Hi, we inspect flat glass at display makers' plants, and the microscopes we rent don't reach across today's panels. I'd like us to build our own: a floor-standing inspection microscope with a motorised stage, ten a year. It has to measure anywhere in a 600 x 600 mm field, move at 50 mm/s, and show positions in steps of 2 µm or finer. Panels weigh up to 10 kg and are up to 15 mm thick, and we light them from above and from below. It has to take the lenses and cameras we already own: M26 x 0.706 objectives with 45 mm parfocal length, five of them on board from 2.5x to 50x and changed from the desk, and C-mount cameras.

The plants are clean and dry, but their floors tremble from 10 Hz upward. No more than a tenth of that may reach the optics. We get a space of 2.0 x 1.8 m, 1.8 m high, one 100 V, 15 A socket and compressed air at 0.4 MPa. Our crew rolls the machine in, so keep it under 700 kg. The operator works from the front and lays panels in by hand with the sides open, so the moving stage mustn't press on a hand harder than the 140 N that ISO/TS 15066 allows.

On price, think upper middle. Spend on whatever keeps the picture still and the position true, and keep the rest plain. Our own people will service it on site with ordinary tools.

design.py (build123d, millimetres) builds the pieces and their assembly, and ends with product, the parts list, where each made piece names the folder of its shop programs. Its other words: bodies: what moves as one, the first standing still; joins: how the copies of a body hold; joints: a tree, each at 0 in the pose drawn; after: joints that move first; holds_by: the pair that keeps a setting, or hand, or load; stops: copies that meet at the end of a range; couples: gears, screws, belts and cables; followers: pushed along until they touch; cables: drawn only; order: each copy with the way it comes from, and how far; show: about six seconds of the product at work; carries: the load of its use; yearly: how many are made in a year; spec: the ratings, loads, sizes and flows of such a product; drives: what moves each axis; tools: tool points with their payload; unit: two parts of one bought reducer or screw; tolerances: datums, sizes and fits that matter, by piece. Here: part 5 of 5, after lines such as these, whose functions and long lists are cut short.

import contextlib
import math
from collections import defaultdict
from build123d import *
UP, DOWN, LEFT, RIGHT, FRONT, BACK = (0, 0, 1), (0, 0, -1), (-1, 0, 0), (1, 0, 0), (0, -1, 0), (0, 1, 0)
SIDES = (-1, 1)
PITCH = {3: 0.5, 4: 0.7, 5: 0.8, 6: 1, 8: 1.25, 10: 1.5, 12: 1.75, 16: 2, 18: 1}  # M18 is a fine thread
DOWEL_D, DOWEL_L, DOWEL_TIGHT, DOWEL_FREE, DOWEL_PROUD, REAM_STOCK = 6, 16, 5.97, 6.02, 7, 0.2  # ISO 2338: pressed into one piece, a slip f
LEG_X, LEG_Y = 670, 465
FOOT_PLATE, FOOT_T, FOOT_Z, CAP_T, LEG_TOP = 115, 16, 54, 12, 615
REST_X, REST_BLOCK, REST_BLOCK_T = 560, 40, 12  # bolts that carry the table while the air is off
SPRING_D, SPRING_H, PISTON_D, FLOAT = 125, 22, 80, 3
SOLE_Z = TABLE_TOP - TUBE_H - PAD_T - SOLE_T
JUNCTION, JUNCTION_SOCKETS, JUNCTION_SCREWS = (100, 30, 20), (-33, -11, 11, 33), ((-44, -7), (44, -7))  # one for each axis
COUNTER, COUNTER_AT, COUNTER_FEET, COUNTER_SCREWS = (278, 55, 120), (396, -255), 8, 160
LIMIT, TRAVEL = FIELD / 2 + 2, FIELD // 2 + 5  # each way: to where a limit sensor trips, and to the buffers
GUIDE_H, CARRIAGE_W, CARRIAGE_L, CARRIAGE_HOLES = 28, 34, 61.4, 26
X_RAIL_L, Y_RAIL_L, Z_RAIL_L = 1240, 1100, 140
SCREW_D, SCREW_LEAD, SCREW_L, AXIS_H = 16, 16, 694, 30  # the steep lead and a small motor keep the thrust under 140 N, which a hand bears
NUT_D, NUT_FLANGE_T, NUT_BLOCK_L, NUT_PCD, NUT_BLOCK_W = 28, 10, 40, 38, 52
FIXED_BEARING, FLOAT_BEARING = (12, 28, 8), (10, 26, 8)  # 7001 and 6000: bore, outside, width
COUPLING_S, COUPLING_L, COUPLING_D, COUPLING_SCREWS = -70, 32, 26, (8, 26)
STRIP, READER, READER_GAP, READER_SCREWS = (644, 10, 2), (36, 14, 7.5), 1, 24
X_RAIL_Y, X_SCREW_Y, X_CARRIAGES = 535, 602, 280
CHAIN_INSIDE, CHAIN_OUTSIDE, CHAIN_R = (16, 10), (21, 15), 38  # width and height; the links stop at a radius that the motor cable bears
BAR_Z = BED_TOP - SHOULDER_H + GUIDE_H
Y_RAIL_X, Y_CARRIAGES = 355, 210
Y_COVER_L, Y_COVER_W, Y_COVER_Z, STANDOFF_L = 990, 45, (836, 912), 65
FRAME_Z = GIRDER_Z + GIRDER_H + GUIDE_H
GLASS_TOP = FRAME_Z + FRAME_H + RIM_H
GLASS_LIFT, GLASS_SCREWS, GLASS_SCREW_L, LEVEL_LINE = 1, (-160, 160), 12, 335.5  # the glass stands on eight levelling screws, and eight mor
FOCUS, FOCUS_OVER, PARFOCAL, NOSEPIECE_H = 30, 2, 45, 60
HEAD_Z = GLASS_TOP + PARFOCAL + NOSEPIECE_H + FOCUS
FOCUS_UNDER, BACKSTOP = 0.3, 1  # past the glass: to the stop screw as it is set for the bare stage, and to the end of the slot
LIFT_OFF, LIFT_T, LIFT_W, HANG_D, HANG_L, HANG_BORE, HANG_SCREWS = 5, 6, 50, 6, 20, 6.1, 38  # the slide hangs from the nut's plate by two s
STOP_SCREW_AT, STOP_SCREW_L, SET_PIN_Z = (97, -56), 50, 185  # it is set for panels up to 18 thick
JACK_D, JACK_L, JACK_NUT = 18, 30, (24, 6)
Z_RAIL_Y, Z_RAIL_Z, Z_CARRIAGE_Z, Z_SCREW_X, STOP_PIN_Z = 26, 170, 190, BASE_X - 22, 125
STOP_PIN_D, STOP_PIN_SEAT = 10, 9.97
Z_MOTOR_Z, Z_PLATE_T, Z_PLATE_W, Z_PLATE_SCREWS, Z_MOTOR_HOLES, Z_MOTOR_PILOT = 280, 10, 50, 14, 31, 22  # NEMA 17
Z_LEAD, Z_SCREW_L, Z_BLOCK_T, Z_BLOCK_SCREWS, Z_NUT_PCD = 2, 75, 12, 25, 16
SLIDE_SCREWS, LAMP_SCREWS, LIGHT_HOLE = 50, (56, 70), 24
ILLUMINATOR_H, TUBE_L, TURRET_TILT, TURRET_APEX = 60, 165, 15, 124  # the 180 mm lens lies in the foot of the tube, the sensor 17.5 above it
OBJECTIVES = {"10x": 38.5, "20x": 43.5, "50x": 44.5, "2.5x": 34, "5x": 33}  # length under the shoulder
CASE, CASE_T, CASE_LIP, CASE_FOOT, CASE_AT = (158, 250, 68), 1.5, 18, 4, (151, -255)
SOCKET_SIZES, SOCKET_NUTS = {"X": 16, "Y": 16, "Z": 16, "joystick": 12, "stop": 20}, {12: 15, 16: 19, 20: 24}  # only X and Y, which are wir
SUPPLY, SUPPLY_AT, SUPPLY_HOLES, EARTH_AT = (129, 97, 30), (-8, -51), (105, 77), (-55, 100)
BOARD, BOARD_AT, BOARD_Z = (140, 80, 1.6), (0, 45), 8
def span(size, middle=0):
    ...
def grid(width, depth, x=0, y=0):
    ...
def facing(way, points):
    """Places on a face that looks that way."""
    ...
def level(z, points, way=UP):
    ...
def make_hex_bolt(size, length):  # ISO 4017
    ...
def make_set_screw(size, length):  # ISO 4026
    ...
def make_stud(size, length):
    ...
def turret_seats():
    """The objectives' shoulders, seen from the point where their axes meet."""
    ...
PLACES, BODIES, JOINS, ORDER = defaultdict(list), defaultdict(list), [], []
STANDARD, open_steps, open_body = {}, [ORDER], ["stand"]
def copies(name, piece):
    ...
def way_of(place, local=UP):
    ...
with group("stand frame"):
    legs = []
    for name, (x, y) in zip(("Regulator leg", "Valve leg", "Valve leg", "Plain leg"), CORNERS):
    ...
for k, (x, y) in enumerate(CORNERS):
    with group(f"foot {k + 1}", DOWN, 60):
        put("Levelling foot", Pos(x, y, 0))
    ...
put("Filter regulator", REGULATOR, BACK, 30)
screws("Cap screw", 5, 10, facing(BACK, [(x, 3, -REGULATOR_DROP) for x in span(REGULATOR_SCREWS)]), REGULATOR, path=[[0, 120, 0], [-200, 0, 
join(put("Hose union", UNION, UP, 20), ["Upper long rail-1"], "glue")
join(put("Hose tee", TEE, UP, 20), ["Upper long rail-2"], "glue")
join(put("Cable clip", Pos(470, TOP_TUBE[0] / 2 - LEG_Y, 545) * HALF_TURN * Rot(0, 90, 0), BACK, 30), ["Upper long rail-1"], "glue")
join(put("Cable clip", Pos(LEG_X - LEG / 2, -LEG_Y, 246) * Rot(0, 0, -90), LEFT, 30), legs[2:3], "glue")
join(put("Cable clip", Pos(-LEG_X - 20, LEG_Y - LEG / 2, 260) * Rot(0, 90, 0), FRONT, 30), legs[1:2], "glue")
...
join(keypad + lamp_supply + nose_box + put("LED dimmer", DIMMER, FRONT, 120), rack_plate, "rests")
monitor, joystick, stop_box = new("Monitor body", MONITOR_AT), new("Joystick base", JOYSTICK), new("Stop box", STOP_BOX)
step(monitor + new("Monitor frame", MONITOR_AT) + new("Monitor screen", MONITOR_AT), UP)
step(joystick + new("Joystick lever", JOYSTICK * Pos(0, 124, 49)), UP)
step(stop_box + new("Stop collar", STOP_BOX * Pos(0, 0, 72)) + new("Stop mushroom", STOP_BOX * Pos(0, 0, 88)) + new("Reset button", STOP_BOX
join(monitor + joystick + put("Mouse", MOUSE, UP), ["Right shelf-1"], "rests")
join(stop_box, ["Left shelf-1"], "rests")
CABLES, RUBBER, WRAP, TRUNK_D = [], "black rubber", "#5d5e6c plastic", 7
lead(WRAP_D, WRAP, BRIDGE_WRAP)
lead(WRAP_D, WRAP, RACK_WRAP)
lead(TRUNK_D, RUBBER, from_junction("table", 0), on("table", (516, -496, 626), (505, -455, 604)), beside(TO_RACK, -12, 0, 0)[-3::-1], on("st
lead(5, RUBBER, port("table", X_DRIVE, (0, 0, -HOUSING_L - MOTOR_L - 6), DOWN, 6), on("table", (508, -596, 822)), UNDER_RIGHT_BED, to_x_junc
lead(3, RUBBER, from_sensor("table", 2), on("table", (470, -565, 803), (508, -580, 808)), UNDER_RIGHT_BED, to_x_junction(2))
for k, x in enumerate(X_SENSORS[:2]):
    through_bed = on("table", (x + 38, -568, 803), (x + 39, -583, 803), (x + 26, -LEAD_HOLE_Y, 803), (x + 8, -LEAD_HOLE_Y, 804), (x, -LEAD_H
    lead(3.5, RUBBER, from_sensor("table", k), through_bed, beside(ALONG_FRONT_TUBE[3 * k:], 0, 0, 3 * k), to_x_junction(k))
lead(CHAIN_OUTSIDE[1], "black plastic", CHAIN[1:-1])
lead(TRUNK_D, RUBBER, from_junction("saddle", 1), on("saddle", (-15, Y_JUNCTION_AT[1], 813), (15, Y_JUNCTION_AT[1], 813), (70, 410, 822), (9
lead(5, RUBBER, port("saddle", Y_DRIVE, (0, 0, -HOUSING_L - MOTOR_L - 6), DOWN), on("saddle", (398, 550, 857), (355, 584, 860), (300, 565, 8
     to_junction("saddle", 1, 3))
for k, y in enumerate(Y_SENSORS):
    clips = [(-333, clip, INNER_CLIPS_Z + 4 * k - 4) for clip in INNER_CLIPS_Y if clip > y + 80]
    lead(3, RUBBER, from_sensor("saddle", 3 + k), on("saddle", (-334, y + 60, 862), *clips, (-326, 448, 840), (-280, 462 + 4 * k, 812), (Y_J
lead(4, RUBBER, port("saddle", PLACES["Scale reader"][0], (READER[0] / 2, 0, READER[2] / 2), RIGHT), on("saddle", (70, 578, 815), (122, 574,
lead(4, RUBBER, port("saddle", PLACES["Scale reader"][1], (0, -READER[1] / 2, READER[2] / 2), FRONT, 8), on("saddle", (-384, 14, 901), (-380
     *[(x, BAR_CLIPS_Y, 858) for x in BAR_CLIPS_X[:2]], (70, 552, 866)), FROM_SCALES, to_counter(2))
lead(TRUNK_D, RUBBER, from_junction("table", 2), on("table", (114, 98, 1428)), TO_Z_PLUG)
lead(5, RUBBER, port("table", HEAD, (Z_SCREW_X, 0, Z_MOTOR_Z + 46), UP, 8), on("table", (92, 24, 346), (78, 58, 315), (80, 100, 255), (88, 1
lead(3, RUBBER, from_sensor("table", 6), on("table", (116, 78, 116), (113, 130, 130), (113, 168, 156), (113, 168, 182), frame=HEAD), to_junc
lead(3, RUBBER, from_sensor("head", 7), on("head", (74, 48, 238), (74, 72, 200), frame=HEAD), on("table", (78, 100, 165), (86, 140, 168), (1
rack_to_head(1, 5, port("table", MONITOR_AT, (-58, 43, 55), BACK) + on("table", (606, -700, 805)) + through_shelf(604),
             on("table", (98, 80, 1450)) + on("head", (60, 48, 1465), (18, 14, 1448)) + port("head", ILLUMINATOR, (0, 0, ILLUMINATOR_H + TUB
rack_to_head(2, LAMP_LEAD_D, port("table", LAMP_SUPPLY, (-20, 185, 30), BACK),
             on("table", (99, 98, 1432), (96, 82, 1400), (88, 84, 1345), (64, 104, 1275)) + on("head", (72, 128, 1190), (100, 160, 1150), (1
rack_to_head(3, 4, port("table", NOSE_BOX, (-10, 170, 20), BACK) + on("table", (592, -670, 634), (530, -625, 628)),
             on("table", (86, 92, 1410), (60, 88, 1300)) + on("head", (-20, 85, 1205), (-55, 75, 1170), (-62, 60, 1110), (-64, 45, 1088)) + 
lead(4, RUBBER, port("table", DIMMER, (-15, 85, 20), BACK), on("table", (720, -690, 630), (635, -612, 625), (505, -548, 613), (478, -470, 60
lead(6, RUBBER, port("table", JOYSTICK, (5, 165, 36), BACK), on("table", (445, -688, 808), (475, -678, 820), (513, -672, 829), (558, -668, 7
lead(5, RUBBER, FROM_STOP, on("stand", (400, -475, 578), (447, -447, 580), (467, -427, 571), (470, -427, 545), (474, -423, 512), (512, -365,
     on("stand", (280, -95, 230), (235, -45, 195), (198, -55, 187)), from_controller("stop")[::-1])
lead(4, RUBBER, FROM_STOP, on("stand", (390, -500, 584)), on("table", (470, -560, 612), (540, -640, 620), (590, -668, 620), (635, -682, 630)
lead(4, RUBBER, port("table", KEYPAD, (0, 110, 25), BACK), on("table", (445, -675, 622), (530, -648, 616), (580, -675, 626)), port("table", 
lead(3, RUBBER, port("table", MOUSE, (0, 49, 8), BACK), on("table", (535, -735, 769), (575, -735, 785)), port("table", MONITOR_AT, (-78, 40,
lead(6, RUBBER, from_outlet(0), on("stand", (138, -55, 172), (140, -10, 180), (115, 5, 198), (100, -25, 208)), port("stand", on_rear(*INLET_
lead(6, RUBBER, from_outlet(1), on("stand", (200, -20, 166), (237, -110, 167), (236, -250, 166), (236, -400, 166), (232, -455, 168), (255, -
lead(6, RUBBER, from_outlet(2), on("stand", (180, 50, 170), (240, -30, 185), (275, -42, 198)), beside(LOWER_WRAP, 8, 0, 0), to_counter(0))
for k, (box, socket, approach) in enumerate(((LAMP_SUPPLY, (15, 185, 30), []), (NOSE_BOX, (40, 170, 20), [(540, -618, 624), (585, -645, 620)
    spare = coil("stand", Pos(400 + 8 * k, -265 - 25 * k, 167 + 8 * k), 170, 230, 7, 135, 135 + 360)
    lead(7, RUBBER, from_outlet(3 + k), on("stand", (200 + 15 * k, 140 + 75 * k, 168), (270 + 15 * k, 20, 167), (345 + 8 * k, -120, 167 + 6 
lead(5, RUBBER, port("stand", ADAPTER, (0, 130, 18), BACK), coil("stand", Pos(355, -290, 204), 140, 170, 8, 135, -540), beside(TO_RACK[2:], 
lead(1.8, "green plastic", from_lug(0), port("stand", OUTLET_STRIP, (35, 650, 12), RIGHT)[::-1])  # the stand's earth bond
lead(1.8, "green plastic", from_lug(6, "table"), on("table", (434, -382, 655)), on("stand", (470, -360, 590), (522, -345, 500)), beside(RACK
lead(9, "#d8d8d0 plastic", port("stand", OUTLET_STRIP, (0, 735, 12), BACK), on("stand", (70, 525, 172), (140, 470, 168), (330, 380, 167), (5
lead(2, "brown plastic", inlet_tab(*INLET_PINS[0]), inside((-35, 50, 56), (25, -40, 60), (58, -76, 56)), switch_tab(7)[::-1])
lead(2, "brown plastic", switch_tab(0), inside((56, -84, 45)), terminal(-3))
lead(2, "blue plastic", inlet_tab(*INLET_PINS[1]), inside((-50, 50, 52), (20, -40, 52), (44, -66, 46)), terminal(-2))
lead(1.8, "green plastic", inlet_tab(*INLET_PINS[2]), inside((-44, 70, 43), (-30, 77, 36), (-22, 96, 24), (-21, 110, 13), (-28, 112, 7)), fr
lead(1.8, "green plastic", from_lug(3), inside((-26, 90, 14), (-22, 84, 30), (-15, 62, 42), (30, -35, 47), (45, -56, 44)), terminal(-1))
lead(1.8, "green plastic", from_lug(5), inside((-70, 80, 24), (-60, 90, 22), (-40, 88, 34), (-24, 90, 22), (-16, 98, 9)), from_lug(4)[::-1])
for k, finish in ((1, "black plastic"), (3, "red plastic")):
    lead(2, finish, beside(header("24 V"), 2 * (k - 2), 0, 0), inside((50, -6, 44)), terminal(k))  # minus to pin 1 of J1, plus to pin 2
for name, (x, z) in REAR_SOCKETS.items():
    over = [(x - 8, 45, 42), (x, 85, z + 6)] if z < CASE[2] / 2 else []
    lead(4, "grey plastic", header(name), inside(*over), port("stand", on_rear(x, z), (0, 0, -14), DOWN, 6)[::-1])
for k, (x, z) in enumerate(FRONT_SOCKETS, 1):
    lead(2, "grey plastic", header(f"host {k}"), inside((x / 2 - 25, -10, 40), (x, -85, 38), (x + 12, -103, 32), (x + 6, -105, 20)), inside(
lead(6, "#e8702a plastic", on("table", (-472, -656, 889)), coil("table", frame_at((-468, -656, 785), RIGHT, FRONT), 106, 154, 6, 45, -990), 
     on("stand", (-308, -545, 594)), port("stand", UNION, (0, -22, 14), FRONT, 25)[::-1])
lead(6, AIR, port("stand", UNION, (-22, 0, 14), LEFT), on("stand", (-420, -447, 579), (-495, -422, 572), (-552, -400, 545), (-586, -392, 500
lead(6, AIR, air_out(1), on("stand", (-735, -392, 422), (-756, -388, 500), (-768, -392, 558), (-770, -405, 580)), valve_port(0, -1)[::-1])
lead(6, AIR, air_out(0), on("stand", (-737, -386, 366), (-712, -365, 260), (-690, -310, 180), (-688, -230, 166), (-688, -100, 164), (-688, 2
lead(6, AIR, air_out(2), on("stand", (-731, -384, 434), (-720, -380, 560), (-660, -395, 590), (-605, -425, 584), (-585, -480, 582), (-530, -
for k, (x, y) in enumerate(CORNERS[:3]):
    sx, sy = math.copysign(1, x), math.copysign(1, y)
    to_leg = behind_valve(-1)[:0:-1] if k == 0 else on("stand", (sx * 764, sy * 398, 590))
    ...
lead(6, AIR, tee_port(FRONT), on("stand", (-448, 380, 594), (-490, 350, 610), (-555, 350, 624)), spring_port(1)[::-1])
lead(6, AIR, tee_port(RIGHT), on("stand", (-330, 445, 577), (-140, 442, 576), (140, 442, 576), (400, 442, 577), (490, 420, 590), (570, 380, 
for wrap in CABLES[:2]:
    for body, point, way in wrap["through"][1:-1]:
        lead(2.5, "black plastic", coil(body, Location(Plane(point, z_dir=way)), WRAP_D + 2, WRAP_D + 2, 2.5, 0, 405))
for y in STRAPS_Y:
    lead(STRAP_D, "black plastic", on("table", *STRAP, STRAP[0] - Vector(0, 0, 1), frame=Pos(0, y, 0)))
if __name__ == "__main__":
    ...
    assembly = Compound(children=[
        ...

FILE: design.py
        *copies("Hex bolt M8x20", make_hex_bolt(8, 20)),  # Hex bolt M8x20
        *copies("Set screw M4x8", make_set_screw(4, 8)),  # Set screw M4x8
        *copies("Set screw M5x25", make_set_screw(5, 25)),  # Set screw M5x25
        *copies("Stud M6x20", make_stud(6, 20)),  # Stud M6x20
    ])

# ================================================================== product
GREY = "#b3b5b0 paint"
STEEL, SHEET_STEEL, ALUMINIUM = "mild steel S235", "steel DC01", "aluminium 6061-T6"


def made(material, finish, *names):
    return {name: {"folder": name.lower().replace(" ", "_"), "material": material, "finish": finish} for name in names}


def bought(unit, material, finish, grams, *threads):
    return {"bought": unit, "material": material, "finish": finish, "grams": grams, **({"threads": [t for some in threads for t in some]} if threads else {})}


def female(places, size, depth, pitch=None):
    return [{"male": False, "d": size, "pitch": pitch or PITCH[size], "from": list(p.position), "to": list((p * Pos(0, 0, -depth)).position)} for p in places]


def male(size, z0, z1, pitch=None):
    return [{"male": True, "d": size, "pitch": pitch or PITCH[size], "from": [0, 0, z0], "to": [0, 0, z1]}]


def guide(axis, length):
    unit = f"profile rail and carriage 15, standard, {length} long, 11.4 kN"
    return {f"{axis} rail": bought(unit, "bearing steel", "ground steel", round(1.45 * length)),
            f"{axis} carriage": bought(unit, "bearing steel", "ground steel", 180, female(level(GUIDE_H, grid(CARRIAGE_HOLES, CARRIAGE_HOLES)), 4, 6))}


def connector(name, pins):
    (socket, plug), size = SOCKET_NAMES[name], SOCKET_SIZES[name]
    return {socket: bought(f"round panel socket {size} mm, {pins} pins, 5 A", "zinc", "nickel", size - 4, male(size, 0, -9, 1), male(size, 2, 8, 1)),
            f"{socket} nut": bought(f"hex lock nut M{size}x1, {SOCKET_NUTS[size]} across flats, 2.5 high", "brass", "nickel", round(size / 6, 1), female([Pos(0, 0, 2.5)], size, 2.5, 1)),
            plug: bought(f"round keyed cable plug {size} mm, {pins} pins, 5 A", "zinc", "nickel", size + 2, female(level(0, [(0, 0)], DOWN), size, 5.5, 1))}


CASTOR = "swivel castor, top plate 62 x 62, 70 x 28 cast nylon, 300 kg"  # any two carry the machine
AIR_SPRING = "diaphragm air spring 125 with damping orifice and 0.9 l tank, 2 kN at 0.4 MPa"
VALVE = "levelling valve for air springs, with bracket and sprung lever, 6 mm tube"
BALL_SCREW = f"ball screw and nut {SCREW_D} x {SCREW_LEAD}, thread {SCREW_L} long, 5.4 kN"
ANGULAR = "angular contact ball bearing 7001, 12 x 28 x 8, matched face to face"
STEPPER = "NEMA stepper motor 23, 56 x 41, D shaft 6.35, 0.55 N m, 2 A, 24 V"
FOCUS_MOTOR = "lead screw stepper motor 17 x 40, Tr8 x 2, 75 long, 0.42 N m, 1.5 A, 24 V"
EPI = "bright and dark field illuminator with polariser, analyser, filter and lamp house 12 V 100 W"
NOSEPIECE = "motorised five-place nosepiece with gear motor 12 V 3 W, ball race, detent and sensors"
COUNTER_UNIT, MONITOR_UNIT = "position counter with keypad, 100 V 15 W", "camera control unit with 8.4 inch screen, 12 V 40 W"
JOYSTICK_UNIT, STOP_UNIT, KEYPAD_UNIT = "three-axis joystick console with enable contact, 5 V", "emergency stop station, 40 mm head, twist release, 3 NC, with reset button", "nosepiece keypad, five buttons, 5 V"
LAMP_UNIT, NOSE_UNIT = "halogen lamp power supply 100 V to 12 V 100 W", "nosepiece controller 100 V 10 W, with interlock input"
ROCKER = "rectangular rocker switch 21 x 15, cut-out 19.2 x 13, 1-pole, 6 A"
LUG = "crimp ring terminal M4, red, 0.5-1.5 mm2"
RUNNING_TORQUE, HOLDING_TORQUE = 0.297, 0.351  # N m of a stage motor microstepped with 1.8 A peak, a tenth under its full current to spare a caught hand: at 190 rpm, and at rest
SCREW_FORCE = 2 * math.pi * 0.9 / SCREW_LEAD * 1000  # newtons for each N m at the motor

product = {
    "name": "Large-panel inspection microscope",
    "yearly": 10,
    "pieces": {
        **made(STEEL, GREY, "Plain leg", "Valve leg", "Regulator leg", "Foot plate", "Leg cap", "Lower long rail", "Lower short rail", "Upper long rail", "Upper short rail",
               "Side tube", "Front tube", "Rear tube", "Inner tube", "Tube cap", "Pad", "Long pad", "Long sole", "Short sole", "Bridge seat", "Light plate",
               "Bridge foot", "Bridge post", "Bridge shoulder", "Bridge beam", "Bridge stub", "Bridge diagonal", "Bridge cross tube", "Head bracket", "Bracket gusset",
               "Cable cleat", "Front bed", "Rear bed", "Cover post"),
        "Rest block": {"folder": "rest_block", "material": STEEL, "finish": GREY, "threads": female([Pos(0, 0, REST_BLOCK_T)], 10, REST_BLOCK_T)},
        **made(SHEET_STEEL, GREY, "Bottom shelf", "Counter deck", "Beam cover", "Guard", "Left shelf", "Right shelf", "Rack plate"),
        **made(SHEET_STEEL, "#c9ccd2 paint", "Case base", "Case cover"),
        **made(SHEET_STEEL, "zinc steel", "X flag", "Y flag", "Z flag", "X reader bracket", "Y reader bracket"),
        **made(SHEET_STEEL, "#26262a paint", "Y cover"),
        **made(STEEL, "blackened steel", "Chain bracket", "Bearing retainer", "Lift plate"),
        **made("acetal (POM)", "black plastic", "Panel stop"),
        **made("free-cutting steel 11SMnPb30", "blackened steel", "Bearing spacer"),
        **made("stainless steel 303", "stainless steel", "Long post", "Short post"),
        **made(ALUMINIUM, "black anodised", "Drive housing", "End support", "X nut block", "Y nut block", "Saddle front bar", "Saddle rear bar", "Left girder", "Right girder",
               "Shear plate", "Stage left bar", "Stage right bar", "Stage end bar", "Stage rim", "Stage grip"),
        **made(ALUMINIUM, "aluminium", "Light pedestal", "Focus base", "Focus motor plate", "Focus slide", "Focus nut block", "Head arm", "Head brace"),
        **made("FR4", "green plastic", "Driver board"),
        **STANDARD,
        **{f"Nut M{size}": {"bought": f"ISO4032 M{size}"} for size in (4, 6, 10)},
        "Nut M16": {"bought": "ISO4032 M16", "finish": "blackened steel"},
        "Stop pin": {"bought": f"ISO2338 {STOP_PIN_D}x50"},
        "Dowel": {"bought": f"ISO2338 {DOWEL_D}x{DOWEL_L}"},
        "Stop screw": bought(f"knurled thumb screw DIN 653 M6 x {STOP_SCREW_L}", "steel", "blackened steel", 25, male(6, 0, -STOP_SCREW_L)),
        "Stop screw nut": {"bought": "DIN466 M6"},
        "Shoulder screw": bought(f"shoulder screw ISO 7379, {HANG_D} x {HANG_L}, M5", "steel", "blackened steel", 8, male(5, -HANG_L, -HANG_L - 9.5)),
        "Lift sleeve": bought("spacer sleeve 10 x 6.2 x 9", "brass", "brass", 3.7),
        "Jack screw": bought("hollow levelling screw M18x1 x 30, bore 11, with ball-seat foot", "steel", "zinc steel", 36, male(JACK_D, 0, JACK_L - 5)),
        "Jack nut": bought("hex lock nut M18x1, 24 across flats, 6 high", "steel", "zinc steel", 11, female([Pos(0, 0, JACK_NUT[1])], JACK_D, JACK_NUT[1])),
        "Glass screw": bought(f"set screw with nylon tip M4 x {GLASS_SCREW_L}", "stainless steel", "stainless steel", 0.8, male(4, 0, -GLASS_SCREW_L)),
        "Glass clamp screw": bought("set screw with nylon tip M4 x 10", "stainless steel", "stainless steel", 0.7, male(4, 0, -10)),
        "Board standoff": {"bought": f"STANDOFF M3x{BOARD_Z}"},
        "Clinch nut": {"bought": "CLINCH M3"},
        "Washer M6": bought("thick washer DIN 7349 M6, 6.4 x 17 x 3", "steel", "zinc steel", 4.6),
        "Washer M8": bought("thick washer DIN 7349 M8, 8.4 x 21 x 4", "steel", "zinc steel", 9.1),
        "Rubber foot": {"bought": f"FOOT 12x{CASE_FOOT}"},
        "Floating bearing inner ring": {"bought": "BEARING 6000"},
        "Floating bearing outer ring": {"bought": "BEARING 6000"},
        "Fixed bearing inner ring": bought(ANGULAR, "bearing steel", "ground steel", 7),
        "Fixed bearing outer ring": bought(ANGULAR, "bearing steel", "ground steel", 16),
        "Circlip": bought("shaft circlip DIN 471 10 x 1, groove 9.6 x 1.1", "spring steel", "blackened steel", 0.427),
        "Bearing nut": bought("bearing lock nut M12x1, 19 across flats", "steel", "blackened steel", 12, female([Pos(0, 0, 8)], 12, 8, 1)),
        "Deck spacer": bought("spacer sleeve 12 x 5.5 x 10", "steel", "blackened steel", 7),
        "Cover standoff": bought("male-female hexagon standoff M4 x 65 + 8, 8 across flats", "steel", "zinc steel", 27, male(4, 0, -8), female([Pos(0, 0, STANDOFF_L)], 4, 10)),
        "Levelling foot": bought("levelling foot M16 x 68, base 56, 800 kg", "steel", "black plastic", 260, male(16, 32, 100)),
        "Castor fork": bought(CASTOR, "steel", "zinc steel", 340),
        "Castor wheel": bought(CASTOR, "PA6", "#2a2a2c plastic", 120),
        "Air spring": bought(AIR_SPRING, "aluminium", "black paint", 820),
        "Air diaphragm": bought(AIR_SPRING, "rubber", "black rubber", 12),
        "Air piston": bought(AIR_SPRING, "aluminium", "black paint", 330, female([Pos(0, 0, SOLE_Z - LEG_TOP)], 10, 16)),
        "Levelling valve": bought(VALVE, "aluminium", "aluminium", 220),
        "Valve lever": bought(VALVE, "stainless steel", "stainless steel", 22),
        "Valve feeler": bought("height setting screw M6 x 35 with knurled collar", "stainless steel", "stainless steel", 16, male(6, -12, 10)),
        "Filter regulator": bought("air filter regulator with gauge, 0.05 to 0.7 MPa, 6 mm tube", "aluminium", "black paint", 280),
        "Cable clip": bought("self-adhesive cable clip 30 x 28", "PA6", "black plastic", 5),
        "Hose union": bought("push-in elbow union for 6 mm tube, on a self-adhesive base", "PBT", "#77736e plastic", 12),
        "Hose tee": bought("push-in tee union for 6 mm tube, on a self-adhesive base", "PBT", "#77736e plastic", 15),
        "Tie base": bought("self-adhesive cable tie base 25 x 25", "PA6", "black plastic", 2),
        "Wrap clamp": bought("rubber-lined P-clip 48 x 20, M6", "steel", "zinc steel", 35),
        "Junction box": bought("passive junction box, four M8 sockets wired pin for pin to one 9-pin socket, 4 A", "PBT", "black plastic", 90, *[
            [{"male": True, "d": d, "pitch": 1, "from": list(p.position), "to": list((p * Pos(0, 0, length)).position)} for p in places] for d, length, places in (
                (8, 7, facing(BACK, [(x, JUNCTION[1] / 2, JUNCTION[2] / 2) for x in JUNCTION_SOCKETS])), (16, 8, facing(RIGHT, [(JUNCTION[0] / 2, 0, JUNCTION[2] / 2)])))]),
        **{name: bought(f"keyed cable plug M8, {pins} pins, 4 A", "TPU", "black plastic", 6, female(level(0, [(0, 0)], DOWN), 8, 5, 1)) for name, pins in (("Sensor plug", 3), ("Motor plug", 4))},
        "Socket cap": bought("blanking cap for M8 socket", "PA6", "black plastic", 0.4, female(level(0, [(0, 0)], DOWN), 8, 5, 1)),
        "Slot grommet": bought("oblong cable grommet 140 x 30, 3 mm panel", "rubber", "black rubber", 8),
        **guide("X", X_RAIL_L), **guide("Y", Y_RAIL_L), **guide("Z", Z_RAIL_L),
        "Ball screw": bought(BALL_SCREW, "bearing steel", "bright steel", 1050, male(SCREW_D, 0, SCREW_L, SCREW_LEAD), male(FIXED_BEARING[0], -36, -22, 1)),
        "Ball nut": bought(BALL_SCREW, "bearing steel", "grey steel", 220, female([Pos(0, 0, NUT_BLOCK_L)], SCREW_D, NUT_BLOCK_L + NUT_FLANGE_T, SCREW_LEAD)),
        "Buffer ring": bought("urethane end buffer 28 x 19 x 10", "TPU", "#c9892b plastic", 4),
        "Coupling": bought("disc coupling 26 x 32, bores 6.35 and 10, 2 N m", "aluminium", "aluminium", 38, female(facing(BACK, [(0, COUPLING_D / 2, z) for z in COUPLING_SCREWS]), 4, 8)),
        "Stage motor": bought(STEPPER, "laminated steel", "black paint", 457),
        "Motor shaft": bought(STEPPER, "stainless steel 303", "ground steel", 13),

        "Focus motor": bought(FOCUS_MOTOR, "laminated steel", "black paint", 274, female(level(0, grid(Z_MOTOR_HOLES, Z_MOTOR_HOLES)), 3, 4.5)),
        "Focus screw": bought(FOCUS_MOTOR, "stainless steel 304", "rolled steel", 35, male(8, 3, Z_SCREW_L, Z_LEAD)),
        "Focus nut": bought(FOCUS_MOTOR, "brass", "brass", 14, female([Pos(0, 0, 5)], 8, 15, Z_LEAD)),
        "Sensor": bought("inductive proximity sensor, flat 12 x 8 x 27, 4 mm, 24 V, NPN", "PBT", "#2f4f8f plastic", 12),
        "Scale strip": bought("magnetic scale strip, self-adhesive, 644 long", "ferrite rubber", "#3a3530 plastic", 45),
        "Scale reader": bought("magnetic scale read head, 1 micrometre, gap 0.1 to 2, 5 V", "zinc", "zinc steel", 25, female(level(0, [(x, 0) for x in span(READER_SCREWS)], DOWN), 3, 5)),
        "Chain end": bought(f"end bracket for cable chain {CHAIN_INSIDE[1]} x {CHAIN_INSIDE[0]}, R{CHAIN_R}", "PA6", "black plastic", 8),
        "Stage glass": bought("float glass 680 x 680 x 10, edges ground", "glass", "clear", 11560),
        "Lower lamp": bought("LED lamp with condenser, 24 V 3 W", "aluminium", "aluminium", 150, male(16, 0, -14)),
        "Illuminator": bought(EPI, "aluminium", "#d9d9d2 paint", 1500, female(level(0, grid(*LAMP_SCREWS), DOWN), 4, 12), female([Pos(0, 0, ILLUMINATOR_H)], 42, 8, 0.75)),
        "Lamp house": bought(EPI, "aluminium", "#2c2c30 paint", 700),
        "Camera tube": bought("straight camera tube with 180 mm tube lens and C-mount", "aluminium", "#d9d9d2 paint", 480, male(42, 0, -6, 0.75), male(25.4, TUBE_L, TUBE_L + 4, 0.794)),
        "Camera": bought("CCD camera head 2/3 inch, C-mount, 12 V 3 W", "aluminium", "#d9d9d2 paint", 260, female(level(0, [(0, 0)], DOWN), 25.4, 6, 0.794)),
        "Nosepiece housing": bought(NOSEPIECE, "aluminium", "#d9d9d2 paint", 550),
        "Nosepiece turret": bought(NOSEPIECE, "brass", "chrome", 350, female([seat * Rot(180, 0, 0) for seat in turret_seats()], 26, 6, 0.706)),
        **{f"Objective {power}": bought(f"microscope objective {power}, M26, 45 mm parfocal", "brass", "chrome", 120, male(26, 0, 5, 0.706)) for power in OBJECTIVES},
        "Counter": bought(COUNTER_UNIT, "aluminium", "#26272e paint", 1500, female(level(0, [(x, COUNTER[1] / 2) for x in span(COUNTER_SCREWS)], DOWN), 4, 10)),
        "Counter key": bought(COUNTER_UNIT, "silicone", "#66748f plastic", 0.5),
        "Monitor body": bought(MONITOR_UNIT, "ABS", "#1e1e24 plastic", 1450),
        "Monitor frame": bought(MONITOR_UNIT, "ABS", "#c4c5c4 plastic", 150),
        "Monitor screen": bought(MONITOR_UNIT, "glass", "#3b3d4c plastic", 100),
        "Joystick base": bought(JOYSTICK_UNIT, "ABS", "#cfd1d6 plastic", 450),
        "Joystick lever": bought(JOYSTICK_UNIT, "ABS", "black plastic", 60),
        "Mouse": bought("USB mouse, 5 V", "ABS", "#7f9cc4 plastic", 80),
        "Stop box": bought(STOP_UNIT, "PC", "#d8d6cc plastic", 220),
        "Stop collar": bought(STOP_UNIT, "PA6", "black plastic", 20),
        "Stop mushroom": bought(STOP_UNIT, "PA6", "#c81e28 plastic", 15),
        "Reset button": bought(STOP_UNIT, "PA6", "#2858b0 plastic", 12),
        "Keypad": bought(KEYPAD_UNIT, "ABS", "#cfd1d6 plastic", 350),
        "Keypad button": bought(KEYPAD_UNIT, "PC", "#1f8a70 plastic", 3),
        "Lamp supply": bought(LAMP_UNIT, "steel", "#cfcfc4 paint", 1400),
        "Lamp switch": bought(LAMP_UNIT, "PA6", "black plastic", 4),
        "Lamp knob": bought(LAMP_UNIT, "ABS", "black plastic", 4),
        "Nosepiece controller": bought(NOSE_UNIT, "steel", "#cfcfc8 paint", 700),
        "Nosepiece switch": bought(NOSE_UNIT, "PA6", "black plastic", 4),
        "LED dimmer": bought("LED dimmer 100 V to 24 V 10 W", "aluminium", "black paint", 300),
        "Outlet strip": bought("outlet strip 100 V 15 A with breaker and mains filter, six earthed outlets and earth terminal", "steel", "#4a4846 paint", 1100),
        "Mains adapter": bought("mains adapter 100 V to 12 V 60 W", "PC", "#d5d3cc plastic", 300),
        "Power supply": bought("enclosed power supply 24 V 108 W, 4.5 A, 129 x 97 x 30, with terminal cover", "aluminium", "aluminium", 340, female(level(0, grid(*SUPPLY_HOLES), DOWN), 3, 2)),
        "Mains switch": bought(ROCKER, "pa66", "black plastic", 2.8),
        "Mains rocker": bought(ROCKER, "pa66", "black plastic", 0.9),
        "Earth lug": bought(LUG, "copper, tinned", "tin", 0.56),
        "Earth lug sleeve": bought(LUG, "pvc", "red plastic", 0.08),
        "Lock washer": bought("spring lock washer M4, DIN 127 B, 4.1 x 7.6 x 0.9", "zinc steel", "zinc steel", 0.186),
        "Mains plug": bought("moulded mains plug JIS C 8303 with earth pin, 100 V 15 A", "PVC", "black plastic", 14),
        "Inlet connector": bought("moulded cord connector IEC C13, 10 A", "PVC", "black plastic", 22),
        "Mains inlet": bought("IEC appliance inlet C14, 10 A, with fuse, snap-in, 1.5 mm panel", "PA6", "black plastic", 17),
        "Switch tab sleeve": bought("fully insulated push-on receptacle 4.8", "PA6", "red plastic", 0.8),
        "Inlet tab sleeve": bought("fully insulated push-on receptacle 6.3", "PA6", "red plastic", 1),
        "Front socket": bought("round panel socket 12 mm, 4 pins, 5 A", "zinc", "blackened steel", 7, male(12, 0, -9, 1)),
        "Front socket nut": bought("hex lock nut M12x1, 15 across flats, 2.5 high", "brass", "nickel", 2, female([Pos(0, 0, 2.5)], 12, 2.5, 1)),
        **connector("X", 9), **connector("Z", 8), **connector("joystick", 6), **connector("stop", 6),
    },
    "bodies": dict(BODIES),
    "joins": JOINS,
    "joints": [
        # the table floats 3 each way on its diaphragms, and three valves keep it level; only its rise and fall is a joint
        {"name": "float", "type": "slide", "on": "stand", "moves": "table", "at": [-LEG_X, -LEG_Y, SOLE_Z], "axis": UP, "range": [-FLOAT, FLOAT], "holds_by": ["Air diaphragm-1", "Air piston-1"]},
        {"name": "x", "type": "slide", "on": "table", "moves": "saddle", "at": [0, -X_RAIL_Y, BAR_Z], "axis": RIGHT, "range": [-TRAVEL, TRAVEL]},
        {"name": "y", "type": "slide", "on": "saddle", "moves": "stage", "at": [Y_RAIL_X, 0, FRAME_Z], "axis": BACK, "range": [-TRAVEL, TRAVEL]},
        *[{"name": f"valve {k}", "type": "hinge", "on": "stand", "moves": f"valve lever {k}", "at": list(lever.position), "axis": way_of(lever, FRONT), "range": [-5, 5]} for k, lever in enumerate(PLACES["Valve lever"], 1)],
        {"name": "focus", "type": "slide", "on": "table", "moves": "lifter", "at": list(LIFTER.position), "axis": UP, "range": [-FOCUS - FOCUS_UNDER, FOCUS_OVER]},
        {"name": "lift-off", "type": "slide", "on": "lifter", "moves": "head", "at": list(LIFTER.position), "axis": UP, "range": [0, LIFT_OFF], "after": {"focus": -2 * LIFT_OFF}, "holds_by": "load"},
        {"name": "nosepiece", "type": "hinge", "on": "head", "moves": "turret", "at": list((TURRET * Pos(0, 0, -100)).position), "axis": way_of(TURRET)},
        {"name": "x screw", "type": "hinge", "on": "table", "moves": "x screw", "at": list(X_DRIVE.position), "axis": RIGHT},
        {"name": "y screw", "type": "hinge", "on": "saddle", "moves": "y screw", "at": list(Y_DRIVE.position), "axis": BACK},
        {"name": "z screw", "type": "hinge", "on": "table", "moves": "z screw", "at": [Z_SCREW_X, 0, HEAD_Z + Z_MOTOR_Z], "axis": UP},
    ],
    "stops": [
        *[{"joint": "float", "at": s * FLOAT, "between": ["Air piston-1", "Air spring-1"]} for s in SIDES],
        *[{"joint": axis, "at": s * TRAVEL, "between": [f"Ball nut-{k + 1}", f"Buffer ring-{2 * k + 1 + (s < 0)}"]} for k, axis in enumerate("xy") for s in SIDES],
        {"joint": "focus", "at": FOCUS_OVER, "between": ["Focus slide-1", "Stop pin-1"]},
        {"joint": "focus", "at": -FOCUS - FOCUS_UNDER, "between": ["Stop screw-1", "Stop pin-2"]},
        {"joint": "lift-off", "at": 0, "between": ["Shoulder screw-1", "Lift plate-1"]},
        {"joint": "lift-off", "at": LIFT_OFF, "between": ["Lift sleeve-1", "Lift plate-1"]},
    ],
    "followers": [{"joint": f"valve {k}", "between": [f"Valve lever-{k}", f"Valve feeler-{k}"], "toward": 1} for k in (1, 2, 3)],
    "couples": [
        *[{"follows": f"{axis} screw", "drive": axis, "ratio": -360 / SCREW_LEAD, "between": [f"Ball screw-{k + 1}", f"Ball nut-{k + 1}"], "unit": True} for k, axis in enumerate("xy")],
        {"follows": "z screw", "drive": "focus", "ratio": -360 / Z_LEAD, "between": ["Focus screw-1", "Focus nut-1"], "unit": True},
    ],
    "drives": [
        *[{"joint": axis, "by": [f"Stage motor-{k + 1}", f"Motor shaft-{k + 1}"], "rated": round(RUNNING_TORQUE * SCREW_FORCE), "peak": round(HOLDING_TORQUE * SCREW_FORCE), "speed": 50} for k, axis in enumerate("xy")],
        {"joint": "focus", "by": ["Focus motor-1", "Focus screw-1"], "rated": 200, "peak": 330, "speed": 3},
        {"joint": "nosepiece", "by": ["Nosepiece housing-1", "Nosepiece turret-1"], "rated": 0.3, "peak": 0.6, "speed": 90},
    ],
    "tools": [{"on": "Stage glass-1", "at": [0, 0, GLASS_TOP], "payload_kg": 10}],
    "carries": [{"on": ["Stage glass-1"], "newtons": 100}],
    "tolerances": {"together": [["Shear plate", girder] for girder in ("Left girder", "Right girder")]},  # pin holes reamed through both, with the saddle set square
    # Supply and wiring
    #   100 V AC, 15 A: mains cord to the outlet strip; from it the controller, the adapter, the counter, the lamp supply, the nosepiece controller and the LED dimmer
    #   24 V, 4.5 A from the controller's supply: through K1, K2 and soft start Q1 to drivers A1 (X, set to 1.8 A), A2 (Y, set to 1.8 A) and A3 (focus, 1.5 A); unswitched to the eight sensors
    #   5 V, 0.5 A from converter U1: microcontroller U2, RS-232 transceiver U3 and the joystick
    #   each motor and its sensors plug into their axis's junction box, and one cable goes on: X to J3, Y through the cable chain to J4, focus in the wrap to J5
    #   stop button: stop lead to J2; one contact for the coil of each force-guided relay, K1 and K2; the third opens the nosepiece controller's interlock
    #   reset button: in the same lead; the relays stay out until it is pressed, and a welded contact prevents the reset
    #   joystick: its lead to J6, a JST PH header that the stop lead's XH plug doesn't fit; it moves the axes only while its enable contact is closed, and an open wire reads as no command
    #   host: the two front sockets are separate RS-232 ports, to J7 and J9
    #   earth: from the supply cord to the strip, through each plug's earth pin to its box and the controller's stud, and by bonds to studs on its cover, the stand and the table
    #   scale readers: 5 V from the counter, leads through the chain and the wrap. Camera: 12 V from the monitor, lead in the wrap
    #   12 V, 8.3 A from the lamp supply to the lamp house, on 3 mm2 each way; 12 V from the nosepiece controller to its gear motor and sensors; 24 V from the dimmer to the lower lamp
    #   air at 0.4 MPa: orange hose to the regulator, then to three levelling valves; the rear one feeds both rear springs through a tee
    "cables": CABLES,
    "order": ORDER,
    "show": [
        {"move": {"focus": -FOCUS + 1}, "seconds": 0.8},
        {"move": {"x": -300, "y": -300}, "seconds": 1.2},
        {"move": {"x": 300}, "seconds": 1.4},
        {"move": {"y": 300, "nosepiece": 72}, "seconds": 1.4},
        {"move": {"x": 0, "y": 0, "nosepiece": 216}, "seconds": 1.2},
        {"move": {"focus": 0, "nosepiece": 360}, "seconds": 0.8},
    ],
    "spec": {"size": [1730, 1579, 1575], "grams": 600000, "volts": 100, "watts": 300},
}
